Our student robotics team needs a tethered underwater ROV for pool trials and competitions.
We need one vehicle a year.

1. It fits a transport case 1,050 mm long, 500 mm wide and 600 mm high inside, with the tether packed separately.
2. It weighs no more than 35 kg in air and is carried by two people. Anything that sticks out will be grabbed, so allow for a 200 N pull by hand.
3. It works in fresh water down to 5 m and stays dry inside at 10 m (IP68).
4. It pushes with 100 N, in bursts, ahead, astern, sideways, up and down. It turns on the spot and holds roll and pitch level while pushing.
5. It runs from our 14.8 V, 10 Ah hard-case packs: 165 x 59 x 35 mm, with a 7 mm and a 6 mm socket 26 mm apart in one end. Packs are changed at the poolside without opening the electronics.
6. Our 30 m tether is 6.5 mm thick and carries Ethernet only. A 300 N snag must not reach its connector.
7. A diver can stop all thrust by hand, without tools. The vehicle then stays stopped until it is armed again.
8. If power fails it floats up by itself, with a lift of no more than 2 % of its weight. It can be trimmed again for payloads weighing up to 0.5 kg in water.
9. It sees ahead and straight down, and finds the bearing of a 40 kHz pinger.
10. A failed thruster can be exchanged without opening any sealed housing of the vehicle.
11. The maker is a university machine and print shop. There is no time for moulds or casting patterns, and two people assemble the vehicle with hand tools.

## Design

**What the water and the handlers ask**

Ten metres of water is 0.1 MPa. A vehicle under 35 kg that barely floats may displace little more than 35 litres, so every litre of hull must earn its ballast. Besides the water's pressure, the loads are 200 N from a hand, 300 N from the tether and 50 N from each thruster.

**Hull and thruster layout**

| Choice | Option | Result |
|---|---|---|
| Hull | 180 mm aft tube, metal hub, 130 mm fore tube | taken |
| | 180 mm tube at the bow too | 2.8 litres more, so 2.8 kg more mass to stay down: about half of the mass margin |
| Thrusters | eight, square to the hull: two surge, two sway, four heave | taken |
| | six, with two heave side by side | at full push ahead both surge thrusters are spent, and nothing holds pitch |
| | eight, four of them at 45 degrees | each covers 185 mm; beside the 206 mm frame that makes about 575 mm of width, and under the hull a 100 N push ahead would also pitch the vehicle with 17 N m |
| Batteries | a pod on each side | taken |
| | behind the electronics in the aft tube | 165 mm more hull, 1,086 mm overall, and the electronics opened at each change |

The hub is the trunk. It carries both tubes, both side plates, the surge thrusters' pylons and 15 ports. Its flats leave 8 mm of wall over the 170 mm bore, enough for five turns of a 1.5 mm thread. With the ports there, either hull opens without disturbing a cable outside.

**Keeping 0.1 MPa out**

The aft tube is 6 mm thick, and 5 mm at its sealing seats. Hoop stress there is 0.1 x 90 / 5 = 1.8 MPa. Even an endless tube of this section buckles only at 0.25 x 3,000 / 0.86 x (6/87)³ = 0.29 MPa.

Each spigot of the hull has two 3 mm O-rings, squeezed 20 %. Tie rods, not the acrylic, set the distance between the shoulders. Each tube has 2 mm of end play, because warmth and swelling lengthen the aft tube by about 1.4 mm more than its rods.

**Fifty newtons from a 98 mm duct**

A 76 mm propeller of 100 mm pitch runs in a 78 mm throat. At 3,500 rpm I expect 4.1 m/s through the 0.00315 m² between hub and tip: 1,000 x 0.00315 x 4.1² = 53 N, for about 0.48 N m. The flooded outrunner gives 0.5 N m at its peak and 0.35 N m continuously, so there is no reducer and no rotating seal. Continuous thrust is about 53 x 0.35 / 0.48 = 39 N.

The 5 mm shaft runs wet in two flanged plastic sleeves. Thrust ahead presses 50 N on 54 mm² of flange, 0.9 MPa. The speed controller sits in a dry can behind the motor, cooled by the water.

| Axis | Needed | Available |
|---|---|---|
| Surge, sway | 100 N | 2 x 53 = 106 N |
| Heave, held level | 100 N | about 110 N (estimate): the aft pair is near the centre of mass and does most of the work |
| Roll | 17 N m, as sway pushes 169 mm below the hull's axis | 4 x 50 x 0.155 = 31 N m |
| Pitch | hold level | 50 x 0.419 = 21 N m from the surge pair, or the heave pairs when surge is busy |
| Yaw | turn on the spot | 50 x 0.794 = 40 N m |

Each pair has one right-hand and one left-hand propeller, so that their torques cancel.

**Packs that change in the wet**

The pack's rounded section spans 65 mm, so a cradle fits a tube bored to 71 mm. With the vent plug out, two screws free the aft cap. The pack slides out on its webbing loop and back onto 7 and 6 mm plugs, which accept it one way round only.

Each pack feeds four motors: 4 x 22 = 88 A. Its own 100 A fuse is the weakest link, ahead of the 110 A power board and the 120 A cable, connector and contactor. The logic is fed from both packs through diodes.

**Stopping, snagging and trimming**

The diver pulls a key whose magnet holds a reed switch closed through the hub's wall, so nothing moves through a seal. The switch is in series with both contactors' coils and with a transistor, which then stays off until the vehicle is armed again.

The tether makes 2.2 turns round a 40 mm bollard. With a friction of 0.2, 300 N falls to 300 / e^(0.2 x 13.7) = 19 N at the clip behind it. Posts and a cover keep the turns on.

Fourteen 1.5 mm steel plates weigh 46 g each in water, 0.64 kg in all. They come off to make room for payload, and one stack slides in a slot to trim pitch. Two closed-cell foam floats can't flood.

**Seeing and listening**

A camera looks through the dome and another down through the clear fore tube. Four hydrophones stand 18 mm apart, under half a wavelength at 40 kHz (18.5 mm), on a boom clear of the thruster jets.

**Pieces made once, without moulds**

| Pieces | Material | Process and what it asks |
|---|---|---|
| Hub, bulkhead, caps, bow ring | aluminium 6061-T6, hard anodised | turned, milled; round seats, flat port faces |
| Hull and pod tubes | cast acrylic | turned; a bored seat at each end |
| Side plates, aft legs, dome ring | 6061-T6 | laser; flat outlines, threads drilled after |
| Tray, camera shelf, hood | aluminium 5052 | laser, bent or rolled |
| Tie rods, bow handle | 6061-T6 | drawn bar, only the ends turned |
| Ducts, propellers, motor bases, pylons | PA12 | sintered powder; free curves, bearing seats reamed |
| Pod holders, cradles, bollard, switch gate | ASA | filament; pod holders laid so that the clamp's pull runs along the layers |
| Rack rings | PETG | filament, printed flat |
| Fore legs, feet, sonar box | acetal | laser, turned, milled |
| Shafts, collars | stainless 316 | turned; shaft journals ground |
| Trim plates | mild steel, powder coated | laser |
| Circuit boards; floats; cross bars | FR4; PVC foam; 6061-T6 | etched; turned, milled; sawn |

Bought parts include motors, controllers, sleeves, the dome, packs, computer, cameras, sensors, connectors, O-rings and screws.

**Cables, assembly and service**

Twelve keyed wet-mate sockets in the hub take eight thrusters, two batteries, the sonar and the tether. Inside, the power terminals lie aft of the hub, open all round once the aft tube and the hood are off.

1. Build and test each thruster aside.
2. Fit the bare hub with its sockets, then slide in the electronics rack from aft.
3. Add bulkhead, camera shelf, fore tube and dome, then the aft tube and cap.
4. Build each side with its pod and heave thrusters, and screw it to the hub.
5. Add the bow handle, surge and sway thrusters and hydrophones; lock the plugs.
6. Pull a vacuum, prove the stop and the leak probes, and trim in water.

The rods' screw holes in the outer caps and the bow ring are threaded larger than the screws. Jack screws in them bear on the rods and draw the closure off its O-rings.

**Check against the brief**

1. Case: met. 948 x 439 x 534 mm in 1,050 x 500 x 600 mm, over hydrophone boom, sonar box, pod cap and top duct.
2. Mass: met on the budget of 29.2 kg; fully trimmed I estimate 30.2 kg of the 35 kg allowed, to be weighed. Two people carry it by an opening in each side plate and by the 14 mm bow handle, which sees 200 x 194 / 4 / 269 = 36 MPa. The printed parts under 200 N are to be tested. Pulled outward, two pieces are too weak by calculation: the hydrophone boom sees 200 x 76 / 325 = 47 MPa at its fore screw, the acetal fore leg 200 x 175 / 555 = 63 MPa. Before release the boom's back must grow from 10 to 16 mm and the leg from 8 to 12 mm, with longer screws; that leaves 18 and 28 MPa.
3. Dry at 10 m: tube stresses are low; sealing to be tested.
4. Push: calculated at 106 N in surge and sway and about 110 N in heave; to be tested, also astern. The motor has only 4 % more torque, so a shortfall would need a stronger one. These are bursts; continuous surge is about 78 N.
5. Packs: only the pod is opened. The plugs stand 26 mm apart and the cradle leaves 0.3 mm a side, to be tried with one of your packs.
6. Tether: 19 N left by calculation; to be tested wet. Taking the tether off means removing the bollard's cover.
7. Stop: to be tested, with the key in and out.
8. Buoyancy: estimated at 0.7 % of the weight, to be trimmed in water and again once the prints have soaked. Payload met by weight, 0.64 kg, but level only if it hangs aft, about where the plates come off; further forward it would tip the bow down. So a payload there carries its own block of the floats' 100 kg/m³ foam, strapped on straight above it before it dives: 0.5 / 0.9 = 0.56 litres for 0.5 kg, while the plates stay on; that costs some drag and room at the bow. The block comes off with its payload: left on alone, it would add 0.5 / 30.2 = 1.7 % and bring the lift to 2.4 % of the weight.
9. Views and pinger: both cameras fitted; the bearing is to be tested. The fore sway thruster's can blocks the downward view from about 32 degrees ahead.
10. Thruster exchange: met. Each unplugs at the hub, with its own can and cable. The heave thrusters are screwed on from inside, so their side plate comes off first.
11. Shop: no moulds or patterns. Two people can assemble it with keys, screwdrivers, spanners, crimping and soldering tools. Whether your shop can laser-cut, sinter and anodise is still to be asked.

Weak spots still open: the centre of mass is only about 11.5 mm below the centre of buoyancy, so the thrusters do most of the levelling; if they can't hold it in the pool, ballast must move down to the feet. Wear of the wet sleeves is unproven: the thrust flange runs at 0.9 x 1.4 = 1.3 MPa m/s, so their maker's wet limit must be asked and their wear measured in a long thruster run before release. With all motors at full current a pack lasts 10 / 88 h, about 7 minutes.

design.py (build123d, millimetres) builds the pieces and their assembly, and ends with product, the parts list, where each made piece names the folder of its shop programs. Its other words: bodies: what moves as one, the first standing still; joins: how the copies of a body hold; joints: a tree, each at 0 in the pose drawn; cables: drawn only; order: each copy with the way it comes from, and how far; show: about six seconds of the product at work; yearly: how many are made in a year; spec: the ratings, loads, sizes and flows of such a product; drives: what moves each axis; balances: it walks, flies, swims or balances. Part 1 of 4:

FILE: design.py
"""Hovering underwater vehicle with eight ducted thrusters and a data tether. x runs to the bow, y to port, z up from the soles."""
import functools
import math
from collections import defaultdict, namedtuple

from build123d import *


# ---------------------------------------------------------------- stock sizes
PITCH = {3: 0.5, 4: 0.7, 5: 0.8, 6: 1, 8: 1.25, 10: 1.5, 14: 1.5, 18: 1, 20: 1.5, 26: 1}  # fine from M14
TAP_DRILL = {3: 2.5, 4: 3.3, 5: 4.2, 6: 5, 8: 6.8, 10: 8.5, 14: 12.5, 20: 18.5}
CLEAR = {3: 3.4, 4: 4.5, 5: 5.5, 6: 6.6}
WASHER = {4: (4.3, 9, 0.8), 5: (5.3, 10, 1)}  # bore, outside, thickness
THICK_WASHER = {4: (4.3, 9, 3), 5: (5.3, 12, 3)}  # bridges a jack thread
SPRING_WASHER = (5.3, 11, 1.2)  # DIN 6796 M5, conical, 1.55 high when free: it keeps a terminal stud's lap pressed; drawn flat
PILOT = 2.3  # for a 2.9 tapping screw in plastic
INSERT_L = 6  # M3
SUNK = 0.3  # a countersunk head lies this far under a round face
UP = (Align.CENTER, Align.CENTER, Align.MIN)
DOWN = (Align.CENTER, Align.CENTER, Align.MAX)
X, Y, Z = Vector(1, 0, 0), Vector(0, 1, 0), Vector(0, 0, 1)

# ---------------------------------------------------------------- seals: two O-rings on each spigot, stretched 2% and squeezed 20% in grooves filled 74%
SPIGOT_L, SPIGOT_PLAY = 24, 0.2
GROOVES = (11, 18)  # from the shoulder
GROOVE_W = {3: 4, 2: 2.7}  # by the cord
SQUEEZE = 0.2
LEAD_L, LEAD_R = 3, 0.8  # 15 degree lead-in of a sealing bore
FACE_CORD, FACE_GROOVE_H = 2, 1.5
JACK = {4: 6, 5: 8}  # a cap's hole for a rod's screw is tapped this large: a jack screw in it bears on the rod, and draws the cap off its O-rings
PRY_W, PRY_R, PRY_DEPTH = 14, 4, 3  # slots for a lever behind a tube's end

# ---------------------------------------------------------------- hull
AXIS_Z = 290
HUB_X, HUB_L, HUB_D = -160, 240, 204  # its aft face, length, diameter
HUB_BORE, HUB_NECK, HUB_NECK_L = 170, 148, 14
HUB_FLAT, HUB_SIDE = 93, 97  # from the axis: top, bottom and slanted flats; the flats for the side plates
HUB_SLANT = (20, 220)  # the slanted flats run between two rings
AFT_D, AFT_L, TUBE_WALL = 180, 302, 6
FORE_D, FORE_L, FORE_BORE, FORE_DROP = 130, 230, 120, 24  # the fore hull lies lower, bottom to bottom with the aft one
TUBE_END_PLAY = 2  # warmed by 30 K and swollen by 0.3%, the aft tube outgrows its rods by 1.4
AFT_CAP_D, AFT_CAP_T, AFT_CAP_WEB, PLUG_WALL = 208, 10, 9, 7
BULKHEAD_D, BULKHEAD_T, BULKHEAD_BORE, BULKHEAD_BOLT_R = 192, 14, 96, 91
BOW_D, BOW_T, BOW_BORE = 158, 14, 100
DOME_R, DOME_WALL, DOME_FLANGE_D, DOME_FLANGE_T, DOME_SEAL_D = 50, 3, 124, 5, 111  # 100 mm acrylic dome port
DOME_RING_T, DOME_RING_BORE = 3, 104
Rod = namedtuple("Rod", "d length m stud")  # tapped at its far end; at the near end a stud of that length, or tapped too
AFT_ROD, AFT_ROD_R = Rod(10, AFT_L, 5, 8), 97
FORE_ROD, FORE_ROD_R = Rod(8, FORE_L, 4, 8), 71
ROD_GRIP = 10  # how far a screw may go into a rod's end
PORT_M = 10  # M10 x 1.5 penetrator ports
GLAND_H, GLAND_STEM, GLAND_AF = 20, 8, 16  # 8 of thread in aluminium bears over ten times the load that seats the O-ring
LONG_STEM = 2 * PORT_M  # for ports in plastic
CABLE_D, PHONE_CABLE_D = 6.5, 3
# Wet-mate connectors: a socket in the hub, and an angled plug moulded on its cable
Shell = namedtuple("Shell", "m hexagon barrel sleeve body axis tail cables")  # its two threads are m and barrel; the cables leave at the height axis, tail out
SMALL_SHELL, LARGE_SHELL = Shell(14, 19, 18, 22, 14, 28, 30, (0,)), Shell(20, 27, 26, 31, 21, 33, 36, (-4.5, 4.5))
SHELLS = {"Thruster": SMALL_SHELL, "Data": SMALL_SHELL, "Battery": LARGE_SHELL}
SHELL_STEM, SHELL_THREAD, SHELL_SLEEVE_Z, SHELL_GRIP = 9, (8, 18), 21, 6
# Hub ports: the flat's angle from the top toward port, x, the offset across the flat, what is screwed in, and a plug's heading from the bow
Port = namedtuple("Port", "angle x across fitting heading", defaults=(0,))
PORTS = {
    "starboard battery": Port(-45, -112, 0, "Battery", -135), "starboard aft heave": Port(-45, -38, 0, "Thruster", -90), "starboard fore heave": Port(-45, 42, -16, "Thruster", -30),
    "port battery": Port(45, -112, 0, "Battery", 135), "port aft heave": Port(45, -38, 0, "Thruster", 90), "port fore heave": Port(45, 42, 16, "Thruster", 30),
    "sonar": Port(-45, -4, -22, "Data", -90), "beacon": Port(-45, 6, 15, "Beacon"), "main switch": Port(45, 0, 0, "Main switch"),
    "top surge": Port(0, -18, 0, "Thruster", 90), "tether": Port(0, 24, 18, "Data", 60), "depth": Port(180, -20, 20, "Depth sensor"),
    "bottom surge": Port(180, 14, -18, "Thruster", 180), "aft sway": Port(180, -70, -20, "Thruster", -145), "fore sway": Port(180, 44, 20, "Thruster", -35),
}
BEACON_D, BEACON_H, DIAL_Z = 42, 30, 9
STOP_X, STOP_SCREW_Y = 66, 24
SOCKET_D, SOCKET_H, SOCKET_FOOT = 26, 19, 7
KEY_D, KEY_H, KEY_STEM_D, KEY_CORD, KEY_GROOVE_Z = 32, 22, 14, 2, 17
LANYARD_D, LANYARD_HOLE_D, LANYARD_KEY_Z, LANYARD_FOOT = 2, 3, 15, (16, 3.5)  # a cord from the knob to the socket
MAGNET_D, MAGNET_H, KEY_SUNK, KEY_BORE = 10, 10, 4, 14.4  # the key stands in a pocket of the hub, near its reed switch

# ---------------------------------------------------------------- thruster: z runs from the duct's middle to the can, x to the pad
DUCT_D, DUCT_L, THROAT_D, PROP_D, BODY_D = 98, 54, 78, 76, 42
PAD_X, PAD_W, PAD_PITCH = 52, 29, 19  # four M3 on a 19 mm square, the usual thruster foot
ARM_R, ARM_T, ARM_Z, ARM_SCREW_Z, ARM_SCREW_R = 44, 6, 15, 20.5, 46.5
TAIL_Z, STRUT_T = -18, 2.4
BASE_Z, WEB_Z, WEB_T, CAN_Z, CAP_Z, END_Z = 18, 22, 4, 52, 141, 163
# The inside of the thruster, down to the controller's carrier
TUBE_Z, STATOR_D, STATOR_BORE, STATOR_L, TEETH, POLES = -4, 29, 11, 14, 9, 12
ROTOR_D, ROTOR_Z, ROTOR_BASE, ROTOR_L, AIR_GAP, MAGNET_T, PROP_SCREW_R = 37, -12, 5, 27, 0.4, 2, 9.5
PROP_END, BLADES, PROP_PITCH = 4, 3, 100
BLADE_ROWS = ((17, 19, 3.6), (28, 27, 2.8), (39, 29, 1.8))  # radius, chord, thickness
SHAFT_D, SHAFT_PLAY, SHAFT_L, SHAFT_FLAT, SHAFT_HEAD_D, SHAFT_HEAD_L = 5, 0.04, 48, 2, 8, 1.5
BUSH_OD, BUSH_L, BUSH_FLANGE, BUSH_T, BUSH_PRESS = 7, 5, 11, 1, 0.06  # sold this much over its seat
STATOR_BOND = 0.25  # a side: takes up the printed tube's tolerance, while a mandrel in the reamed seat centres the stator
END_PLAY = 0.15  # at each thrust face, set by the collar
COLLAR_D, COLLAR_L, SET_SCREW_L = 12, 8, 4
NOSE_D, NOSE_L, NOSE_SCREW_L, CAN_BORE, CAN_FLOOR = 34, 14, 9, 36, 3
CAN_MOUTH, CAN_MOUTH_L = 37.2, 7.4  # wider than the O-rings, so that they pass the screw holes untouched
WIRE_R, FEED_D, FEED_BORE, PHASE_D = 11, 8, 5.8, 2.6  # the phase leads' way
CAP_D, CAP_FLAT, CAP_WAY_D, CAP_SCREW_L = 44, 18, 12, 4.5
CARRIER_T, CARRIER_W, CARRIER_L, CARRIER_X, CARRIER_SCREW_Y = 1.5, 29, 52, (-9.5, 5), 10.5
ESC = (8, 22, 38)
COLLAR_Z = WEB_Z + WEB_T + BUSH_T + END_PLAY
ROTOR_BOSS_Z = TUBE_Z - BUSH_T - END_PLAY
CAP_PORT_Z = (CAP_Z + END_Z) / 2

# ---------------------------------------------------------------- where the thrusters are
TOP_X, TOP_Z, BOTTOM_X, BOTTOM_Z = -215, 485, -182, 66
SWAY_X, SWAY_Y, SWAY_Z = (-461, 333), -66, 121
AFT_HEAVE, FORE_HEAVE = (-100, 198), (130, 132)  # x, z
PYLON_W, PYLON_FOOT, PYLON_SEAT, PYLON_SCREW_Y, PYLON_SCREW_X = 30, (35, 72, 8), 6, 29, (8, 27)

# ---------------------------------------------------------------- frame
PLATE_T = 6
PLATE_Y = HUB_SIDE + PLATE_T  # its outer face
OUTBOARD_Y = PLATE_Y + PAD_X  # axes of the heave thrusters and the pods
LOW_RAIL, TOP_RAIL, HUB_RAIL_Z = (178, 202), (276, 300), 326
RAIL_Z = sum(LOW_RAIL) / 2
HUB_SCREW_X, HUB_SCREW_DZ = (-145, 20), 26  # so far off the axis that 3 of wall stay behind their holes
HAND_X, HAND_Z, HAND_R, HAND_BAR, GRIP_D = (-338, -228), (296, 348), 12, 14, 14  # a hand's opening in each plate, 110 x 48 under its grip
HANDLE, HANDLE_AT, HANDLE_EAR, HANDLE_LEAN = Rod(14, 2 * HUB_SIDE, 5, 0), (402, 148), 12, -40  # between the plates' ears, under the bow
BAR_W, BAR_T, BAR_SCREW_DX = 40, 10, 12
BAR_Z = SWAY_Z + PAD_X
LEG_X, LEG_T, LEG_W, AFT_LEG_SCREWS, FORE_LEG_SCREWS = 275, 8, 20, (1, 26), (-39, -3)
FOOT_D, FOOT_H, FOOT_SOLE, FOOT_NECK_D, FOOT_NECK_H, FOOT_POCKET = 56, 30, 5, 24, 6, (8, 18)
WEIGHT_L, WEIGHT_H, WEIGHT_T, WEIGHT_SCREW_DX = 82, 56, 1.5, 22  # 53 g a plate, 46 in water; a pair of screws takes up to eight
WEIGHT_X, TRIM_SLOTS = -193, ((-410, -314), (-28, 58))  # the place of a fixed stack, and slots for sliding ones
TRIM = (("starboard", WEIGHT_X, 6), ("port", -372, 8))  # side, x and plates of each stack
FLOAT_X, FLOAT_Z, FLOAT_D, FLOAT_L, FLOAT_FLAT = 20, 264, 76, 140, 34  # its fore end lies behind the sonar box
FLOAT_SCREW_DX, FLOAT_SEAT, FLOAT_WAY_D = 51, 24, 11
CLIP_D, CLIP_W, CLIP_T, CLIP_LINER, CLIP_HX = CABLE_D, 12, 0.8, 1.5, 12  # a 6 mm clip, its liner pressed out by the cable
SWAY_CLIP_X, TETHER_CLIP_X = (-292, 185), 218
BOLLARD_AT, BOLLARD_D, BOLLARD_L, BOLLARD_FLANGE, COVER_T = (314, 261), 40, 27, (90, 4), 7  # on the port plate's fore bar
BOLLARD_SCREW_R, BOLLARD_LEAN = 10, 118
KEEPER_D, KEEPER_R, KEEPER_ANGLES, KEEPER_SUNK = 12, 36, (-12, 52, 160, 270), 2  # posts round the turns; the tether leaves between the first two
WRAP_R = (BOLLARD_D + CABLE_D) / 2 + 0.05
TETHER_CLIP_Z = BOLLARD_AT[1] - WRAP_R + CLIP_HX

# ---------------------------------------------------------------- battery pods
POD_X, POD_Z, POD_L, POD_D, POD_BORE, POD_WALL = -464, 277, 226, 80, 72, 5
POD_WAY = 71  # the cast tube is bored right through, for the cradle
POD_CAP_D, POD_CAP_T, POD_CAP_WEB, POD_CAP_BORE, POD_PORT_X = 100, 8, 10, 60, 13
POD_ROD, POD_ROD_R = Rod(8, POD_L, 4, 0), 45
HOLDER_X, HOLDER_L, HOLDER_TOP = -420, 80, 58
HOLDER_SCREW_DZ, HOLDER_SCREW_V, HOLDER_FOOT_V, HOLDER_FOOT_T = 25, 59, 67, 10  # screwed on from outside, above and below the pod
CLAMP_V, CLAMP_DZ, CLAMP_EAR, SLIT = -63, 11, 13.5, 2
POD_RING_X, POD_RING_L = -352, 14
# The inside of a pod
PACK, PACK_R, PACK_PLAY, PACK_GAP = (59, 35, 165), 5, 0.3, 28.4  # the gap: from the fore cap's floor to the pack
CRADLE_D, CRADLE_SCREW_R, CRADLE_SEAT, CRADLE_RAIL_T, CRADLE_LIP_X, CRADLE_FLARE, CRADLE_FLARE_L = 70.2, 12, 5, 2.6, 19, 7, 16
CUSHION, CUSHION_X, CUSHION_GIVE = (7, 20, 6), 23.5, 2  # two foam pads take up the pack's length, and hold it on its plugs
LOOP_W, LOOP_T, LOOP_LAP, LOOP_OUT = 20, 1, 40, 19
PACK_PLUGS = {"Plus plug": (POD_PORT_X, 7), "Minus plug": (-POD_PORT_X, 6)}  # place and pin: of two sizes, so that a pack goes in one way only
PLUG_D, PLUG_L, PLUG_PIN_L = 12.6, 18, 10

# ---------------------------------------------------------------- sonar box and hydrophones
BOX_X, BOX_Z, BOX_Y, BOX_L, BOX_W, BOX_H, LID_T = 140, 249, 180, 200, 88, 48, 4
BOX_WALL, BOX_END, BOX_FLOOR, BOX_LEDGE, BOX_LEDGE_H, BOX_CORNER, BOX_SEAL_OUT = 12, 21, 4, 9, 8, 8.5, 3
BOX_POSTS_X, BOX_POST_V = (100, 218), 38
BOX_PORT_V, BOX_PORT_Z = 18, (18, 38)
BOX_POST = Rod(12, BOX_Y - PLATE_Y, 5, 12)
PREAMP_BOARD, PREAMP_HOLES, PREAMP_USB = (130, 62), (58, 27), (-58, 0)
PREAMP_INPUTS = [(x, s * BOX_PORT_V) for s in (-1, 1) for x in (59, 51)]
PHONE_X, PHONE_Y, PHONE_Z, PHONE_PITCH, PHONE_D, PHONE_L = 420, 124, 200, 18, 9.5, 63  # the nearest tip lies 111 off the axis of the fore sway thruster's jet
PHONE_SHELF, PHONE_SCREW_X, PHONE_SCREW_Z, PHONE_BOOM, PHONE_BACK = (230, 250), (298, 344), 196, 24, 10

# ---------------------------------------------------------------- racks
RING_D, RING_BORE, RING_T, RING_BOLT_R, RING_BOLTS, BEAM_H = 164, 138, 10, 78, (-140, -75, 75, 140), 10
HOOD_R, HOOD_T, HOOD_L, HOOD_ANGLE, HOOD_SCREW_ANGLE = 77, 1, 248, 55, 48  # its screws' heads lie 1.6 inside the rings, on which the tube slides
TRAY_Z, TRAY_T, TRAY_W, TRAY_RIM, TRAY_END_X, TRAY_SCREW_Y = 270, 3, 130, 15, 76, 45  # z of its top
RACK_X = HUB_X - SPIGOT_L  # the hub's face that carries it
RINGS_X = (RACK_X - RING_T / 2, RACK_X - HOOD_L + RING_T / 2)
WAYS_X, WAY = (-414, -266, -128, 48), (14, 88)  # cable slots across the tray
BOARD_T, BOARD_R, BOARD_HOLE_D, STANDOFF_L, STANDOFF_STUD = 1.6, 3, 3.2, 8, 6
BOARD_Z = TRAY_Z + STANDOFF_L + BOARD_T  # the power boards' top
# Studs, fuses and the boards' plugs lie aft of the hub, open all round once the aft tube is off: the power boards on the tray, the control board under it
POWER_BOARD, POWER_HOLES, POWER_X, POWER_Y = (130, 58), (60, 24), -340, 31
STUD_Y, BOARD_STUD, STUD_L = 12, (13, 13, 7), 9
STUD_PIN_D, STUD_PIN_HOLE, STUD_PIN_PITCH = 1.5, 1.7, 3.2
POWER_IN = {"plus": (-48, -STUD_Y), "minus": (-48, STUD_Y)}
OUTLETS, POWER_LINK = [(-20 + 21 * k, 13) for k in range(4)], (58.5, 0)
PULSE_SOCKETS = [(x - 10, y + 6) for x, y in OUTLETS]
CONTROL_BOARD, CONTROL_HOLES, CONTROL_X = (120, 80), (55, 35), -342
CONTROL_SOCKETS = {
    "starboard supply": (52, 24.5), "starboard coil": (53, 14.5), "port coil": (53, -14.5), "port supply": (52, -24.5),
    "starboard pod probe": (42, 34), "converter": (31.2, 33), "depth": (18, 34), "beacon": (5, 34), "fore probe": (-6, 34),
    "fan": (42, -34), "port pod probe": (31, -34), "main switch": (18, -33), "stop": (5, -34), "hub probe": (-6, -34),
    "starboard link": (-53, 18), "aft probe": (-53, 0), "port link": (-53, -18),
}
MCU_AT, MCU_USB = (34, 0), (58, 0, 5)  # its USB mouth looks forward, over free room
FAN_AT, FAN_S, FAN_T, FAN_P, FAN_BORE, FAN_HUB = (-160, 0), 40, 10, 32, 37.4, 21
Unit = namedtuple("Unit", "at size")  # a bought box with a screw ear at each end
EAR, EAR_T = 5, 3
COMPUTER, CONVERTER, SWITCH = Unit((-37, 0), (94, 80, 32)), Unit((-25, -31), (70, 48, 18)), Unit((-25, 31), (70, 48, 18))
USB_SHELL, USB_GRIP, USB_D, USB_PINCH = (12, 4.5, 12), (16, 8, 28), 4, 0.05  # USB-A; a socket's springs are drawn as a mouth so much tighter
USB_PORTS = {"inertial unit": (1, 9, 21), "bow camera": (1, -9, 21), "down camera": (1, 9, 11), "sonar": (1, -9, 11), "controller": (-1, 0, 15)}  # the computer's end, y, height
CONTACTOR, CONTACTOR_BOSS = Unit((-228, POWER_Y), (40, 40, 36)), 3
LINK_W, LINK_T, LINK_END, LINK_DROP_X = 12, 2, 8, -254  # a copper bar from contactor to power board
LUG_W, LUG_T, LUG_PALM, LUG_L, LUG_RISE, MINUS_LUG_TURN = 10, 1.5, 10, 16, 45, 20
FUSE, FUSE_TONGUE, FUSE_TONGUE_T = (20, 10, 9), 8, 0.8
PROBE, HUB_PROBE_X, POD_PROBE_V = (24, 11, 3), -45, -27
GATE_W, GATE_LEG, GATE_T, GATE_WAY_H = 60, 10, 14, 73
REED, REED_SEAT_R, REED_TURN = (14, 10, 6), 66, 10  # turned to port about the hull's axis, it lies off the magnet's axis, where the field runs along it
SHELF_T, SHELF_W, SHELF_L, SHELF_Z, SHELF_SCREW_R, SHELF_SCREW_ANGLE, SHELF_FOOT_R = 3, 80, 205, -25, 52.5, 35, 58
SHELF_FRONT_Z = 20
STEADY_D, STEADY_T, STEADY_RIM, STEADY_CORD, STEADY_GROOVE_Z = BOW_BORE - 0.6, 9, 6, 2, 6
STEADY_SCREW_Y, STEADY_EAR_T, STEADY_ARM_L, FORE_PROBE_V = 33, 5, 27, -50.5
IMU, DOWN_CAMERA, CAMERA_LENS = Unit((45, 0), (44, 42, 22)), Unit((125, 0), (32, 32, 16)), (16, 16)

AFT_END_X = HUB_X - AFT_L
FORE_X, FORE_Z = HUB_X + HUB_L + BULKHEAD_T, AXIS_Z - FORE_DROP
BOW_X = FORE_X + FORE_L
SHELF_X = FORE_X + SPIGOT_L
POD_MID_X = POD_X + POD_L / 2
POD_FLOOR_Z = POD_CAP_WEB - POD_CAP_T
PACK_X = POD_X + POD_L - POD_FLOOR_Z - PACK_GAP - PACK[2] / 2
CRADLE_L = POD_L - POD_FLOOR_Z - SPIGOT_L - 3
CONTACTOR_STUD_Z, BOARD_STUD_Z = TRAY_Z + CONTACTOR.size[2] + CONTACTOR_BOSS, BOARD_Z + BOARD_STUD[2]  # where the studs' threads begin
BOARD_STUD_X = POWER_X - POWER_IN["plus"][0]


# ================================================================ helpers
Hole = namedtuple("Hole", "at along d depth tap thread sink", defaults=(0, 0, 0))  # depth: of the full diameter


def polar(r, degrees, z=0):
    return Vector(r * math.cos(math.radians(degrees)), r * math.sin(math.radians(degrees)), z)


def grid(dx, dy):
    return [(sx * dx, sy * dy) for sx in (-1, 1) for sy in (-1, 1)]


def plain(at, along, d, depth, sink=0):
    return Hole(Vector(at), Vector(along), d, depth, sink=sink)


def tapped(at, along, m, grip):
    """A blind thread for a screw that goes grip deep."""
    thread = math.ceil(2 * (grip + 1.5 * PITCH[m])) / 2
    return Hole(Vector(at), Vector(along), TAP_DRILL[m], thread + math.ceil(4 * PITCH[m]) / 2, m, thread)


def tapped_through(at, along, m, wall):
    return Hole(Vector(at), Vector(along), TAP_DRILL[m], wall + 0.5, m, wall + 0.5)


def shape(points, plane=Plane.XY):
    """A closed outline; a third number rounds that corner."""
    area = sum(a[0] * b[1] - b[0] * a[1] for a, b in zip(points, [*points[1:], points[0]]))
    with BuildSketch(plane) as sketch:
        Polygon(*[tuple(p[:2]) for p in points][:: 1 if area > 0 else -1], align=None)
        for u, v, *r in points:
            if r:
                fillet(sketch.vertices().sort_by_distance((u, v, 0))[0], r[0])
    return sketch.sketch


def eased(points):
    """One side of a turned profile, (radius, z) with z rising. A third number chamfers that corner; an end corner is chamfered toward its end face."""
    out = []
    for k, (r, z, *c) in enumerate(points):
        if not c:
            out.append((r, z))
        elif k in (0, len(points) - 1):
            way = 1 if k == 0 else -1
            out += [(r - c[0], z), (r, z + way * abs(c[0]))][::way]
        else:
            for pr, pz, *_ in (points[k - 1], points[k + 1]):
                f = abs(c[0]) / math.hypot(pr - r, pz - z)
                out.append((r + (pr - r) * f, z + (pz - z) * f))
    return out


Profile = namedtuple("Profile", "outside inside")


def profile(outside, inside=None):
    """A turned piece. In a bore, an end corner's chamfer is negative."""
    return Profile(eased(outside), eased(inside or [(0, outside[0][1]), (0, outside[-1][1])]))


def half(turned):
    return shape(turned.outside + turned.inside[::-1], Plane.XZ)


def spigot(bore, z, way, cord=3):
    """A plug for that bore from its shoulder at z, with its two O-ring grooves and a lead-in; z rising."""
    r, root, w = (bore - SPIGOT_PLAY) / 2, bore / 2 - (1 - SQUEEZE) * cord, GROOVE_W[cord] / 2
    points = [(r, 0)]
    for at in GROOVES:
        points += [(r, at - w), (root, at - w), (root, at + w), (r, at + w)]
    points += [(r, SPIGOT_L - 2), (r - 0.7, SPIGOT_L)]
    return [(pr, z + way * pz) for pr, pz in points][::way]


def mouth(bore, z, way):
    """The lead-in of a sealing bore that opens at z toward way; z rising."""
    return [(bore / 2, z - way * LEAD_L), (bore / 2 + LEAD_R, z)][::way]


@functools.cache
def hole_form(d, depth, tap, thread, sink):
    points = [(0, -0.2)]
    if sink:
        points += [(sink / 2, -0.2), (sink / 2, 0), (d / 2, (sink - d) / 2)]
    elif tap:
        points += [(tap / 2, -0.2), (tap / 2, thread)] + [(d / 2, thread)] * (thread < depth)
    else:
        points += [(d / 2, -0.2)]
    with BuildPart() as form:
        revolve(shape([*points, (d / 2, depth), (0, depth + 0.3 * d)], Plane.XZ), Axis.Z)
    return form.part


def drill(holes):
    """Drilled, tapped and countersunk holes, with the drill's point."""
    add([Plane(h.at, z_dir=h.along) * hole_form(*h[2:]) for h in holes], mode=Mode.SUBTRACT)


def bore(at, along, d, depth):
    """A hole with a flat end."""
    with Locations(Plane(Vector(at), z_dir=Vector(along))):
        Cylinder(d / 2, depth, align=UP, mode=Mode.SUBTRACT)


def pry_slots(centre, radius, angles, into):
    """Slots in a shoulder, from under the end of a tube out to the rim."""
    for a in angles:
        extrude(Plane(centre, polar(1, a), into) * rounded(radius + PRY_W, PRY_W, PRY_R, (1.5 * radius + PRY_W / 2, 0)), PRY_DEPTH, dir=into, mode=Mode.SUBTRACT)


def turned(section, holes=()):
    with BuildPart() as piece:
        revolve(half(section), Axis.Z)
        if holes:
            drill(holes)
    return piece.part


def plate(outline, thickness, holes=(), windows=()):
    with BuildPart() as piece:
        extrude(outline, thickness, dir=Z)
        for window in windows:
            extrude(window, thickness, dir=Z, mode=Mode.SUBTRACT)
        if holes:
            drill(holes)
    return piece.part


def rounded(length, width, r, at=(0, 0), z=0):
    with BuildSketch(Plane.XY.offset(z)) as sketch:
        with Locations(at):
            RectangleRounded(length, width, r)
    return sketch.sketch


def disc(d, at=(0, 0), z=0):
    with BuildSketch(Plane.XY.offset(z)) as sketch:
        with Locations(at):
            Circle(d / 2)
    return sketch.sketch


# ================================================================ hull: each piece has z along the hull toward the bow, and y up
def flat_normal(angle):
    return polar(1, 90 - angle)


def on_flat(angle, x, across=0):
    """A point on one of the hub's flats, in the hub's coordinates."""
    return flat_normal(angle) * (HUB_SIDE if abs(angle) == 90 else HUB_FLAT) + polar(across, -angle, x - HUB_X)


def hub_port(name):
    angle, x, across, fitting, _ = PORTS[name]
    m = SHELLS[fitting].m if fitting in SHELLS else PORT_M
    wall = HUB_FLAT - math.sqrt((HUB_BORE / 2) ** 2 - (abs(across) + m / 2) ** 2)
    return tapped_through(on_flat(angle, x, across), -flat_normal(angle), m, math.ceil(wall))


HUB = profile([*spigot(HUB_BORE, 0, -1), (HUB_D / 2, 0, 0.5), (HUB_D / 2, HUB_L, 0.5)],
              [(HUB_NECK / 2, -SPIGOT_L, -0.5), (HUB_NECK / 2, HUB_NECK_L, 0.5), (HUB_BORE / 2, HUB_NECK_L), *mouth(HUB_BORE, HUB_L, 1)])
HUB_FLATS = [(a, HUB_SIDE if abs(a) == 90 else HUB_FLAT, *(HUB_SLANT if a % 90 else (0, HUB_L))) for a in range(-135, 181, 45)]
DIAGONALS = (45, 135, 225, 315)
HUB_ROD_HOLES = [tapped(polar(AFT_ROD_R, a), Z, AFT_ROD.m, AFT_ROD.stud) for a in DIAGONALS]
HUB_RACK_HOLES = [tapped(polar(RING_BOLT_R, 90 - a, -SPIGOT_L), Z, 3, 6) for a in RING_BOLTS]
HUB_BULKHEAD_HOLES = [tapped(polar(BULKHEAD_BOLT_R, a, HUB_L), -Z, 4, 8) for a in DIAGONALS]
HUB_PLATE_HOLES = {a: [tapped(on_flat(a, x, s * HUB_SCREW_DZ), -flat_normal(a), 5, 8) for x in HUB_SCREW_X for s in (-1, 1)] for a in (-90, 90)}
HUB_PYLON_HOLES = {a: [tapped(on_flat(a, HUB_X + x, s * PYLON_SCREW_Y), -flat_normal(a), 4, 6) for x in PYLON_SCREW_X for s in (-1, 1)] for a in (0, 180)}
HUB_STOP_HOLES = [tapped(on_flat(0, STOP_X, s * STOP_SCREW_Y), -Y, 3, 5) for s in (-1, 1)]
HUB_KEY_POCKET = plain(on_flat(0, STOP_X), -Y, KEY_BORE, KEY_SUNK)
HUB_PRY = (Vector(0, 0, 0), HUB_BORE / 2 + 1, (58, 238))
HUB_END_HOLES = HUB_ROD_HOLES + HUB_RACK_HOLES + HUB_BULKHEAD_HOLES
HUB_FLAT_HOLES = [*map(hub_port, PORTS), *HUB_STOP_HOLES, *(h for holes in (*HUB_PLATE_HOLES.values(), *HUB_PYLON_HOLES.values()) for h in holes)]


def make_hub():
    with BuildPart() as hub:
        revolve(half(HUB), Axis.Z)
        for angle, far, z0, z1 in HUB_FLATS:
            with Locations(Plane(flat_normal(angle) * far + Z * (z0 + z1) / 2, x_dir=Z, z_dir=flat_normal(angle))):
                Box(z1 - z0, HUB_D, HUB_D / 2 - far + 1, align=UP, mode=Mode.SUBTRACT)
        drill(HUB_END_HOLES + HUB_FLAT_HOLES)
        bore(*HUB_KEY_POCKET[:4])
        pry_slots(*HUB_PRY, Z)
    return hub.part


def tube_profile(d, wall, seat, length):
    """A cast acrylic tube, bored to a sealing seat at each end."""
    inner, far = d / 2 - wall, length - TUBE_END_PLAY
    step = [(seat / 2, SPIGOT_L + 1), (inner, SPIGOT_L + 3)]
    return profile([(d / 2, 0, 0.5), (d / 2, far, 0.5)], [*mouth(seat, 0, -1), *step, *[(r, far - z) for r, z in step[::-1]], *mouth(seat, far, 1)])


AFT_TUBE = tube_profile(AFT_D, TUBE_WALL, HUB_BORE, AFT_L)
FORE_TUBE = tube_profile(FORE_D, TUBE_WALL, FORE_BORE, FORE_L)
POD_TUBE = tube_profile(POD_D, (POD_D - POD_WAY) / 2, POD_BORE, POD_L)


def make_aft_tube():
    return turned(AFT_TUBE)


def make_fore_tube():
    return turned(FORE_TUBE)


def make_pod_tube():
    return turned(POD_TUBE)


def cap_profile(d, t, seat, hollow, web):
    """A flange behind z = 0 and a hollow plug ahead of it."""
    return profile([(d / 2, -t, 1), (d / 2, 0, 0.5), *spigot(seat, 0, 1)], [(0, -t), (0, web - t), (hollow / 2, web - t), (hollow / 2, SPIGOT_L, -0.5)])


AFT_CAP = cap_profile(AFT_CAP_D, AFT_CAP_T, HUB_BORE, HUB_BORE - 2 * PLUG_WALL, AFT_CAP_WEB)
AFT_CAP_ROD_HOLES = [tapped_through(polar(AFT_ROD_R, a, -AFT_CAP_T), Z, JACK[AFT_ROD.m], AFT_CAP_T) for a in DIAGONALS]
AFT_CAP_VENT = tapped_through((0, 0, -AFT_CAP_T), Z, PORT_M, AFT_CAP_WEB)


def make_aft_cap():
    return turned(AFT_CAP, [*AFT_CAP_ROD_HOLES, AFT_CAP_VENT])


BULKHEAD_DISC = profile([*spigot(HUB_BORE, 0, -1), (BULKHEAD_D / 2, 0, 0.5), (BULKHEAD_D / 2, BULKHEAD_T, 1)],
                        [(HUB_BORE / 2 - PLUG_WALL, -SPIGOT_L, -0.5), (HUB_BORE / 2 - PLUG_WALL, 0), (0, 0), (0, BULKHEAD_T)])
BULKHEAD_NECK = profile(spigot(FORE_BORE, BULKHEAD_T, 1), [(BULKHEAD_BORE / 2, BULKHEAD_T), (BULKHEAD_BORE / 2, BULKHEAD_T + SPIGOT_L, -0.5)])
NECK_AT = Vector(0, -FORE_DROP, 0)
BULKHEAD_BOLT_HOLES = [plain(polar(BULKHEAD_BOLT_R, a, BULKHEAD_T), -Z, CLEAR[4], BULKHEAD_T) for a in DIAGONALS]
BULKHEAD_JACK_HOLES = [tapped_through(polar(BULKHEAD_BOLT_R, a, BULKHEAD_T), -Z, 4, BULKHEAD_T) for a in (0, 180)]  # jack screws in them bear on the hub
BULKHEAD_PRY = (NECK_AT + Z * BULKHEAD_T, FORE_BORE / 2 + 1, (90, 270))
BULKHEAD_ROD_HOLES = [tapped(NECK_AT + polar(FORE_ROD_R, a, BULKHEAD_T), -Z, FORE_ROD.m, FORE_ROD.stud) for a in DIAGONALS]
BULKHEAD_SHELF_HOLES = [tapped(NECK_AT + polar(SHELF_SCREW_R, -90 + s * SHELF_SCREW_ANGLE, BULKHEAD_T + SPIGOT_L), -Z, 3, 6) for s in (-1, 1)]
BULKHEAD_HOLES = BULKHEAD_BOLT_HOLES + BULKHEAD_JACK_HOLES + BULKHEAD_ROD_HOLES + BULKHEAD_SHELF_HOLES


def make_bulkhead():
    with BuildPart() as bulkhead:
        revolve(half(BULKHEAD_DISC), Axis.Z)
        revolve(Location(NECK_AT) * half(BULKHEAD_NECK), Axis(NECK_AT, Z))
        bore(NECK_AT, Z, BULKHEAD_BORE, BULKHEAD_T)
        drill(BULKHEAD_HOLES)
        pry_slots(*BULKHEAD_PRY, -Z)
    return bulkhead.part


DOME_SEAT_Z = BOW_T - DOME_FLANGE_T
BOW_RING = profile([*spigot(FORE_BORE, 0, -1), (BOW_D / 2, 0, 0.5), (BOW_D / 2, BOW_T, 0.5)],
                   [(FORE_BORE / 2 - PLUG_WALL, -SPIGOT_L, -0.5), (FORE_BORE / 2 - PLUG_WALL, 0), *mouth(BOW_BORE, 0, -1), (BOW_BORE / 2, DOME_SEAT_Z, 0.5), (DOME_FLANGE_D / 2 + 0.2, DOME_SEAT_Z), (DOME_FLANGE_D / 2 + 0.2, BOW_T, -0.5)])
BOW_ROD_HOLES = [tapped_through(polar(FORE_ROD_R, a, BOW_T), -Z, JACK[FORE_ROD.m], BOW_T) for a in DIAGONALS]
BOW_DOME_HOLES = [tapped(polar(FORE_ROD_R, a + 45, BOW_T), -Z, 4, 7) for a in DIAGONALS]


def make_bow_ring():
    with BuildPart() as ring:
        revolve(half(BOW_RING), Axis.Z)
        with BuildSketch(Plane.XY.offset(DOME_SEAT_Z)):  # the dome's O-ring groove
            Circle((DOME_SEAL_D + GROOVE_W[FACE_CORD]) / 2)
            Circle((DOME_SEAL_D - GROOVE_W[FACE_CORD]) / 2, mode=Mode.SUBTRACT)
        extrude(amount=-FACE_GROOVE_H, mode=Mode.SUBTRACT)
        drill(BOW_ROD_HOLES + BOW_DOME_HOLES)
    return ring.part


def make_dome_ring():
    with BuildPart() as ring:
        with BuildSketch():
            Circle(BOW_D / 2)
            Circle(DOME_RING_BORE / 2, mode=Mode.SUBTRACT)
            for hole in BOW_ROD_HOLES + BOW_DOME_HOLES:
                with Locations((hole.at.X, hole.at.Y)):
                    Circle(CLEAR[hole.tap] / 2, mode=Mode.SUBTRACT)
        extrude(amount=DOME_RING_T)
    return ring.part


def make_dome():
    with BuildPart() as dome:
        with Locations((0, 0, DOME_FLANGE_T)):
            Sphere(DOME_R, arc_size1=0, align=UP)
        Cylinder(DOME_FLANGE_D / 2, DOME_FLANGE_T, align=UP)
        chamfer(dome.edges().group_by(Axis.Z)[0], 0.5)
        with Locations((0, 0, DOME_FLANGE_T)):
            Sphere(DOME_R - DOME_WALL, arc_size1=0, align=UP, mode=Mode.SUBTRACT)
        Cylinder(DOME_R - DOME_WALL, DOME_FLANGE_T, align=UP, mode=Mode.SUBTRACT)
    return dome.part


def rod_profile(rod):
    pitch, body = PITCH[rod.m], [(rod.d / 2, 0, 0.5), (rod.d / 2, rod.length, 0.5)]
    root, relief = rod.m / 2 - 0.7 * pitch, 2 * pitch
    stud = [(rod.m / 2, -rod.stud, 0.7 * pitch), (rod.m / 2, -relief), (root, -relief), (root, 0)]
    return profile(stud + body if rod.stud else body)


def rod_holes(rod):
    return [tapped((0, 0, rod.length), -Z, rod.m, ROD_GRIP)] + [tapped((0, 0, 0), Z, rod.m, ROD_GRIP)] * (not rod.stud)


def make_aft_rod():
    return turned(rod_profile(AFT_ROD), rod_holes(AFT_ROD))


def make_fore_rod():
    return turned(rod_profile(FORE_ROD), rod_holes(FORE_ROD))


POD_ROD_CROSS_HOLE = tapped_through((0, POD_ROD.d / 2, HOLDER_X - POD_X), -Y, 3, POD_ROD.d)  # locates the pod in its holder


def make_pod_rod():
    return turned(rod_profile(POD_ROD), [*rod_holes(POD_ROD), POD_ROD_CROSS_HOLE])


def make_box_post():
    return turned(rod_profile(BOX_POST), rod_holes(BOX_POST))


def make_bow_handle():
    return turned(rod_profile(HANDLE), rod_holes(HANDLE))


# ---------------------------------------------------------------- the diver's stop key and its socket
KEY_STEM_L = SOCKET_H + KEY_SUNK + 0.5
KEY_ROOT = KEY_BORE / 2 - 0.85 * KEY_CORD
STOP_KEY = profile(
    [(KEY_STEM_D / 2, 0, 0.5), *[(r, KEY_GROOVE_Z + s * GROOVE_W[KEY_CORD] / 2) for r, s in ((KEY_STEM_D / 2, -1), (KEY_ROOT, -1), (KEY_ROOT, 1), (KEY_STEM_D / 2, 1))],
     (KEY_STEM_D / 2, KEY_STEM_L), (KEY_D / 2 - 6, KEY_STEM_L), (KEY_D / 2, KEY_STEM_L + 8), (KEY_D / 2, KEY_STEM_L + KEY_H, 3)],
    [(MAGNET_D / 2 + 0.05, 0), (MAGNET_D / 2 + 0.05, MAGNET_H), (0, MAGNET_H), (0, KEY_STEM_L + KEY_H)])
KEY_EYE = plain((0, KEY_D / 2, KEY_STEM_L + LANYARD_KEY_Z), -Y, LANYARD_HOLE_D, KEY_D)


def make_stop_key():
    return turned(STOP_KEY, [KEY_EYE])


def make_stop_socket():
    with BuildPart() as socket:
        with BuildSketch():
            SlotCenterToCenter(2 * STOP_SCREW_Y - 12, SOCKET_D)
        extrude(amount=SOCKET_FOOT)
        Cylinder(SOCKET_D / 2 - 1, SOCKET_H, align=UP)
        bore((0, 0, 0), Z, KEY_BORE, SOCKET_H)
        chamfer(socket.edges().group_by(Axis.Z)[-1], 1)
        bore((0, 0, SOCKET_FOOT + 2), Y, 3, SOCKET_D)  # lets the water out under the key
        bore((LANYARD_FOOT[0], -SOCKET_D / 2, LANYARD_FOOT[1]), Y, LANYARD_HOLE_D, SOCKET_D)
        for s in (-1, 1):
            bore((s * STOP_SCREW_Y, 0, 0), Z, CLEAR[3], SOCKET_FOOT)
    return socket.part


# ================================================================ thruster
PAD_HOLES = [Vector(PAD_X, y, z) for y, z in grid(PAD_PITCH / 2, PAD_PITCH / 2)]
NOSE_SCREW_Z, CAP_SCREW_Z = CAN_Z - NOSE_SCREW_L, CAP_Z - CAP_SCREW_L
SINK_D = 6.72 + 2 * SUNK  # ISO 10642 M3


def make_duct():
    out, inner, end = DUCT_D / 2, THROAT_D / 2, DUCT_L / 2
    with BuildPart() as duct:
        revolve(shape([(inner + 3, -end, 1.5), (inner, -12, 40), (inner, 14, 25), (inner + 4, end, 2.5), (out, end, 2.5), (out, 0, 80), (out - 2, -end, 1.5)], Plane.XZ), Axis.Z)
        with BuildSketch(Plane.YZ.offset(PAD_X)):
            RectangleRounded(PAD_W, PAD_W, 4)
        extrude(amount=inner + 3 - PAD_X)
        # The tail cone stays within the duct, on four struts
        revolve(shape([(0, -end), (10, -end, 12), (BODY_D / 2, TAIL_Z - 3, 4), (BODY_D / 2, TAIL_Z), (BODY_D / 2 - 4, TAIL_Z), (9, 2.5 - end), (0, 2.5 - end)], Plane.XZ), Axis.Z)
        for a in DIAGONALS:
            with Locations(Rot(0, 0, a) * Pos(BODY_D / 2 - 3, 0, TAIL_Z - 0.5)):
                Box(inner + 7 - BODY_D / 2, STRUT_T, 5, align=(Align.MIN, Align.CENTER, Align.MAX))
            with Locations(Rot(0, 0, a) * Pos(ARM_R, 0, ARM_Z)):  # recess for an arm
                Box(10, ARM_T + 0.4, end, align=(Align.MAX, Align.CENTER, Align.MIN), mode=Mode.SUBTRACT)
            bore(polar(ARM_R, a, ARM_SCREW_Z), polar(1, a), 3.2, 6)
            bore(polar(ARM_SCREW_R, a, ARM_SCREW_Z), polar(1, a), 6.2, 6)
        for at in PAD_HOLES:
            bore(at, -X, 4, INSERT_L + 2)
    return duct.part


BASE_SEAT = Hole(Vector(0, 0, WEB_Z + WEB_T), -Z, BUSH_OD, WEB_Z + WEB_T - TUBE_Z)  # reamed for both sleeves


def make_motor_base():
    r, seat, floor = BODY_D / 2, STATOR_BORE / 2 - STATOR_BOND, WEB_Z + WEB_T
    with BuildPart() as base:
        revolve(half(profile(
            [(seat, TUBE_Z, 0.4), (seat, STATOR_L), (7, STATOR_L), (7, WEB_Z), (r - 3, WEB_Z), (r - 3, BASE_Z), (r, BASE_Z), (r, CAN_Z)],
            [(BUSH_OD / 2, TUBE_Z), (BUSH_OD / 2, floor), (NOSE_D / 2 + 0.15, floor), (NOSE_D / 2 + 0.15, CAN_Z, -0.5)])), Axis.Z)
        with BuildPart(mode=Mode.PRIVATE) as arm:
            extrude(shape([(r - 2, WEB_Z), (ARM_R - 8, ARM_Z), (ARM_R, ARM_Z), (ARM_R, DUCT_L / 2 - 1), (r - 2, 37)], Plane.XZ), ARM_T / 2, both=True)
            fillet([e for e in arm.edges().filter_by(Plane.XZ) if e.length > 15 and e.center().X > r], ARM_T / 2 - 0.6)
        for a in DIAGONALS:
            add(arm.part.rotate(Axis.Z, a))
            bore(polar(ARM_R, a, ARM_SCREW_Z), -polar(1, a), PILOT, 9)
            bore(polar(WIRE_R, a, WEB_Z), Z, FEED_BORE + 0.4, WEB_T)  # phase leads and cooling water
        bore((r, 0, COLLAR_Z + COLLAR_L / 2), -X, 5, 5)  # for the set screw's key
        drill([plain((0, s * r, NOSE_SCREW_Z), -s * Y, CLEAR[3], 5, SINK_D) for s in (-1, 1)])
    return base.part


def propeller(hand):
    """Three blades of constant pitch on a cup that fits over the rotor."""
    with BuildPart() as blade:
        for r, chord, thick in BLADE_ROWS:
            lean = math.atan2(PROP_PITCH, 2 * math.pi * r)
            with BuildSketch(Plane((r, 0, 0), (0, hand * math.cos(lean), math.sin(lean)), X)):
                Ellipse(chord / 2, thick / 2)
        loft()
        Cylinder(PROP_D / 2, DUCT_L, rotation=(0, 0, 180), mode=Mode.INTERSECT)
    with BuildPart() as prop:
        with Locations((0, 0, ROTOR_Z - PROP_END)):
            Cylinder(BODY_D / 2, BASE_Z - 1 - ROTOR_Z + PROP_END, rotation=(0, 0, 60), align=UP)
        for k in range(BLADES):
            add(blade.part.rotate(Axis.Z, 360 / BLADES * k))
        bore((0, 0, ROTOR_Z), Z, ROTOR_D + 0.3, DUCT_L)
        bore((0, 0, ROTOR_Z), -Z, SHAFT_HEAD_D + 0.8, SHAFT_HEAD_L + 0.4)
        for s in (-1, 1):
            bore((s * PROP_SCREW_R, 0, ROTOR_Z), -Z, CLEAR[3], PROP_END)
    return prop.part


def make_right_propeller():
    return propeller(1)


def make_left_propeller():
    return propeller(-1)


def make_stator():
    with BuildPart() as tooth:
        with Locations((STATOR_D / 2 - 0.9, 0, 0)):
            Box(1.4, 7.4, STATOR_L, align=UP)  # shoe
        with Locations((10, 0, 0)):
            Box(7, 2.6, STATOR_L, align=UP)
        with BuildSketch(Plane.YZ.offset(8.2)):  # coil
            with Locations((0, STATOR_L / 2)):
                RectangleRounded(5.4, STATOR_L + 5, 2.2)
        extrude(amount=4.4)
    with BuildPart() as stator:
        Cylinder(7.5, STATOR_L, align=UP)
        for k in range(TEETH):
            add(tooth.part.rotate(Axis.Z, 360 / TEETH * k))
        Cylinder(STATOR_D / 2, 3 * STATOR_L, rotation=(0, 0, 20), mode=Mode.INTERSECT)
        bore((0, 0, 0), Z, STATOR_BORE, STATOR_L)
    return stator.part


ROTOR_HOLES = [Hole(Vector(s * PROP_SCREW_R, 0, ROTOR_Z), Z, 3, ROTOR_BASE, 3, ROTOR_BASE) for s in (-1, 1)]


def make_rotor():
    face, floor = STATOR_D / 2 + AIR_GAP, ROTOR_Z + ROTOR_BASE
    with BuildPart() as rotor:
        revolve(shape([(SHAFT_D / 2, ROTOR_Z), (ROTOR_D / 2 - 0.5, ROTOR_Z), (ROTOR_D / 2, ROTOR_Z + 0.5), (ROTOR_D / 2, ROTOR_Z + ROTOR_L), (face + MAGNET_T, ROTOR_Z + ROTOR_L),
                       (face + MAGNET_T, floor), (5, floor), (5, ROTOR_BOSS_Z), (SHAFT_D / 2, ROTOR_BOSS_Z)], Plane.XZ), Axis.Z)
        with PolarLocations(face, POLES, start_angle=15):
            Box(MAGNET_T + 0.3, 6.4, STATOR_L, align=(Align.MIN, Align.CENTER, Align.MIN))
        for hole in ROTOR_HOLES:
            bore(hole.at, Z, hole.d, hole.depth)
    return rotor.part


JOURNAL_R, SHAFT_RELIEF = (SHAFT_D - SHAFT_PLAY) / 2, 1.5


def shaft_profile(r):
    """Its head lies between rotor and propeller, and takes the thrust astern; a relief lets the grinding wheel run out."""
    return profile([(SHAFT_HEAD_D / 2, -SHAFT_HEAD_L, 0.3), (SHAFT_HEAD_D / 2, 0), (JOURNAL_R - 0.2, 0), (JOURNAL_R - 0.2, SHAFT_RELIEF), (r, SHAFT_RELIEF), (r, SHAFT_L, 0.4 + r - JOURNAL_R)])


SHAFT_FLAT_Z, SHAFT_FLAT_L = COLLAR_Z + COLLAR_L / 2 - ROTOR_Z, 5


def make_shaft():
    with BuildPart() as shaft:
        revolve(half(shaft_profile(JOURNAL_R)), Axis.Z)
        with Locations((SHAFT_FLAT, 0, SHAFT_FLAT_Z)):  # for the set screw
            Box(SHAFT_D, 2 * SHAFT_D, SHAFT_FLAT_L, align=(Align.MIN, Align.CENTER, Align.CENTER), mode=Mode.SUBTRACT)
    return shaft.part


COLLAR = profile([(COLLAR_D / 2, 0, 0.4), (COLLAR_D / 2, COLLAR_L, 0.4)], [(SHAFT_D / 2, 0), (SHAFT_D / 2, COLLAR_L)])
COLLAR_HOLE = tapped_through((COLLAR_D / 2, 0, COLLAR_L / 2), -X, 3, 4)


def make_collar():
    return turned(COLLAR, [COLLAR_HOLE])


CAN = profile([(NOSE_D / 2, CAN_Z - NOSE_L, 0.5), (NOSE_D / 2, CAN_Z), (BODY_D / 2, CAN_Z, 0.3), (BODY_D / 2, CAP_Z, 0.3)],
              [(0, CAN_Z - NOSE_L), (0, CAN_Z + CAN_FLOOR), (CAN_BORE / 2, CAN_Z + CAN_FLOOR), (CAN_BORE / 2, CAP_Z - CAN_MOUTH_L - 2.2), (CAN_MOUTH / 2, CAP_Z - CAN_MOUTH_L), (CAN_MOUTH / 2, CAP_Z, -0.3)])
CAN_FEED = plain(polar(WIRE_R, 135, CAN_Z - NOSE_L), Z, FEED_D, NOSE_L + CAN_FLOOR)
CAN_HOLES = [CAN_FEED, *[tapped(polar(NOSE_D / 2, a, NOSE_SCREW_Z), -polar(1, a), 3, 6.3) for a in range(0, 360, 90)],  # four, so that the cable can leave any way
             *[plain((0, s * BODY_D / 2, CAP_SCREW_Z), -s * Y, CLEAR[3], 3, SINK_D) for s in (-1, 1)]]


def make_can():
    return turned(CAN, CAN_HOLES)


CAP_TIP_Z = CAP_Z - SPIGOT_L
CAP_LAND_R, CAP_LAND_Z = (CAN_MOUTH - SPIGOT_PLAY) / 2, CAP_Z - CAN_MOUTH_L + 0.4

END_CAP = profile([*spigot(CAN_BORE, CAP_Z, -1, 2)[:-1], ((CAN_BORE - SPIGOT_PLAY) / 2, CAP_LAND_Z), (CAP_LAND_R, CAP_LAND_Z), (CAP_LAND_R, CAP_Z), (CAP_D / 2, CAP_Z, 0.5), (CAP_D / 2, END_Z, 2)])
END_CAP_FLAT_Z = CAP_Z + 1.5
END_CAP_WAY = plain((0, 0, CAP_TIP_Z), Z, CAP_WAY_D, CAP_PORT_Z + 4.5 - CAP_TIP_Z)
END_CAP_PORT = Hole(Vector(CAP_FLAT, 0, CAP_PORT_Z), -X, TAP_DRILL[PORT_M], CAP_FLAT - 3, PORT_M, GLAND_STEM + 2.5)
END_CAP_CARRIER_HOLES = [tapped((0, s * CARRIER_SCREW_Y, CAP_TIP_Z), Z, 3, 4.5) for s in (-1, 1)]
END_CAP_SIDE_HOLES = [tapped((0, s * CAP_LAND_R, CAP_SCREW_Z), -s * Y, 3, 5.8) for s in (-1, 1)]


def make_end_cap():
    with BuildPart() as cap:
        revolve(half(END_CAP), Axis.Z)
        with Locations((CAP_FLAT, 0, END_CAP_FLAT_Z)):  # the penetrator's face
            Box(CAP_D, CAP_D, CAP_D, align=(Align.MIN, Align.CENTER, Align.MIN), mode=Mode.SUBTRACT)
        drill([END_CAP_WAY, END_CAP_PORT, *END_CAP_CARRIER_HOLES, *END_CAP_SIDE_HOLES])
    return cap.part


CARRIER_NOTCH = (-2, 10)  # where it begins, and its width


def make_carrier():
    """Takes the controller's heat to the end cap. Its foot lies under z = 0."""
    (x0, x1), t = CARRIER_X, CARRIER_T
    with BuildPart() as carrier:
        extrude(shape([(x1, 0), (x0, 0, 2 * t), (x0, -CARRIER_L), (x0 + t, -CARRIER_L), (x0 + t, -t, t), (x1, -t)], Plane.XZ), CARRIER_W / 2, both=True)
        extrude(rounded(20, CARRIER_NOTCH[1], 2, (CARRIER_NOTCH[0] + 10, 0)), -t, mode=Mode.SUBTRACT)
        for s in (-1, 1):
            bore((0, s * CARRIER_SCREW_Y, 0), -Z, CLEAR[3], t)
    return carrier.part


def make_speed_controller():
    with BuildPart() as esc:
        Box(*ESC, align=(Align.MIN, Align.CENTER, Align.MIN))
        fillet(esc.edges().filter_by(Axis.Z), 1.5)
    return esc.part


def make_feed_through():
    return turned(profile([(FEED_D / 2 - 0.05, 0, 0.3), (FEED_D / 2 - 0.05, CAN_FEED.depth, 0.3)], [(FEED_BORE / 2, 0), (FEED_BORE / 2, CAN_FEED.depth)]))


def make_sleeve():
    return turned(profile([((BUSH_OD + BUSH_PRESS) / 2, BUSH_T - BUSH_L, 0.3), ((BUSH_OD + BUSH_PRESS) / 2, 0), (BUSH_FLANGE / 2 - 0.05, 0), (BUSH_FLANGE / 2 - 0.05, BUSH_T)], [(SHAFT_D / 2, BUSH_T - BUSH_L), (SHAFT_D / 2, BUSH_T, -0.3)]))


def pylon(side, pad_x, rise):
    """Carries a surge thruster off the hub's aft end: side is its outline, z = 0 the hub's flat, x = 0 the hub's aft face."""
    length, width, foot = PYLON_FOOT
    with BuildPart() as piece:
        extrude(shape(side, Plane.XZ), PYLON_W / 2, both=True)
        extrude(rounded(length, width, 6, (length / 2, 0)), foot)
        for x in PYLON_SCREW_X:
            for s in (-1, 1):
                bore((x, s * PYLON_SCREW_Y, 0), Z, CLEAR[4], foot)
        for x, y in grid(PAD_PITCH / 2, PAD_PITCH / 2):
            bore((pad_x + x, y, rise), -Z, CLEAR[3], PYLON_SEAT)
            bore((pad_x + x, y, rise - PYLON_SEAT), -Z, 7, rise)  # the driver's way
    return piece.part


def make_top_pylon():
    x, rise = TOP_X - HUB_X, TOP_Z - PAD_X - AXIS_Z - HUB_FLAT
    toe = x - DUCT_L / 2  # guards the tube under the duct
    return pylon([(toe, 1, 2), (0, 1), (0, 0), (30, 0), (30, 8), (14, 18, 8), (14, rise, 10), (x - 16, rise, 2), (x - 16, rise - 11, 2), (-24, rise - 26, 5), (-24, 9, 5), (toe, 9, 2)], x, rise)


def make_bottom_pylon():
    x, rise = BOTTOM_X - HUB_X, AXIS_Z - HUB_FLAT - BOTTOM_Z - PAD_X
    return pylon([(x - 16, 8, 6), (0, 1), (0, 0), (33, 0), (33, 40, 20), (x + 20, rise, 4), (x - 16, rise, 2)], x, rise)


# ================================================================ frame: a plate's x and y are the vehicle's x and z
def plate_outline():
    (low0, low1), top, (aft, fore), (tab_x, tab_z) = LOW_RAIL, TOP_RAIL[1], SWAY_X, FORE_HEAVE
    end, drop, tab = BAR_W / 2 + 3, BAR_Z - 5, PAD_W / 2 + 5
    ear = [(*tuple(Vector(HANDLE_AT) + polar(HANDLE_EAR, HANDLE_LEAN) + polar(s * HANDLE_EAR, HANDLE_LEAN + 90))[:2], HANDLE_EAR - 1) for s in (-1, 1)]
    bar, back = HAND_Z[1] + HAND_BAR, POD_Z + HOLDER_FOOT_V
    return shape([(aft - end, drop, 4), (aft + end, drop, 6), (aft + end + 12, low0, 10), (tab_x - tab - 12, low0, 10), (tab_x - tab, tab_z - tab, 6), (tab_x + tab, tab_z - tab, 6),
                  (tab_x + tab + 12, low0, 10), (fore - end - 12, low0, 10), (fore - end, drop, 6), (fore + end + 3, drop, 10), *ear, (fore + end, low1 + 4, 20), (fore - 30, top, 15),
                  (60, top, 15), (42, HUB_RAIL_Z, 15), (HAND_X[1] + 30, HUB_RAIL_Z, 15), (HAND_X[1] + 10, bar, 15), (HAND_X[0] - 10, bar, 15), (HAND_X[0] - 22, back, 8),
                  (AFT_END_X + 4, back, 5), (AFT_END_X + 4, low1, 6), (aft - end, low1 - 12, 6)])


def plate_windows():
    """Lightening windows between the rails, their corners R6; those behind the pods, floats and box. Then the hand's opening and the trim slots."""
    a, b = LOW_RAIL[1], TOP_RAIL[0]
    windows = [[(-434, a), (-406, a), (-406, b), (-434, b)], [(-442, 296), (-360, 296), (-360, 326), (-442, 326)], [(-388, 228), (-354, 228), (-354, b), (-388, b)],
               [(-340, a), (-272, a), (-340, b)], [(-252, a), (-184, b), (-320, b)], [(-232, a), (-162, a), (-162, b)], [(-212, 292), (-162, 292), (-162, 310), (-212, 310)],
               [(-128, 220), (-40, 220), (-40, 306), (-128, 306)], [(-22, a + 6), (6, a + 6), (6, 306), (-22, 306)], [(20, a + 6), (88, a + 6), (88, 252), (20, 252)],
               [(112, a), (190, a), (112, b - 6)], [(206, a + 6), (206, b), (128, b)], [(230, a + 4), (330, a + 4), (296, b), (230, b)]]
    hand = rounded(HAND_X[1] - HAND_X[0], HAND_Z[1] - HAND_Z[0], HAND_R, (sum(HAND_X) / 2, sum(HAND_Z) / 2))
    slots = [rounded(x1 - x0 + PLATE_T, PLATE_T, PLATE_T / 2 - 0.5, ((x0 + x1) / 2, RAIL_Z)) for x0, x1 in TRIM_SLOTS]
    return [*[shape([(x, z, 6) for x, z in corners]) for corners in windows], hand, *slots]


def in_plate(points, m, tap=False):
    return [tapped_through((x, z, PLATE_T), -Z, m, PLATE_T) if tap else plain((x, z, PLATE_T), -Z, CLEAR[m], PLATE_T) for x, z in points]


def pad_points(x, z):
    return [(x + dx, z + dz) for dx, dz in grid(PAD_PITCH / 2, PAD_PITCH / 2)]


def weight_points(x):
    return [(x + s * WEIGHT_SCREW_DX, RAIL_Z) for s in (-1, 1)]


PLATE_HUB = [(x, AXIS_Z + s * HUB_SCREW_DZ) for x in HUB_SCREW_X for s in (-1, 1)]
PLATE_BARS = [[(x + s * BAR_SCREW_DX, BAR_Z + BAR_T / 2) for s in (-1, 1)] for x in SWAY_X]
PLATE_POSTS = [(x, BOX_Z + s * BOX_POST_V) for x in BOX_POSTS_X for s in (-1, 1)]
PLATE_POD = [(x, POD_Z + s * HOLDER_SCREW_V) for x in (HOLDER_X - HOLDER_SCREW_DZ, HOLDER_X + HOLDER_SCREW_DZ, POD_RING_X) for s in (-1, 1)]
PLATE_FLOAT = [(FLOAT_X + s * FLOAT_SCREW_DX, FLOAT_Z) for s in (-1, 1)]
PLATE_LEGS = [[(s * LEG_X + x, RAIL_Z) for x in screws] for s, screws in ((-1, AFT_LEG_SCREWS), (1, FORE_LEG_SCREWS))]
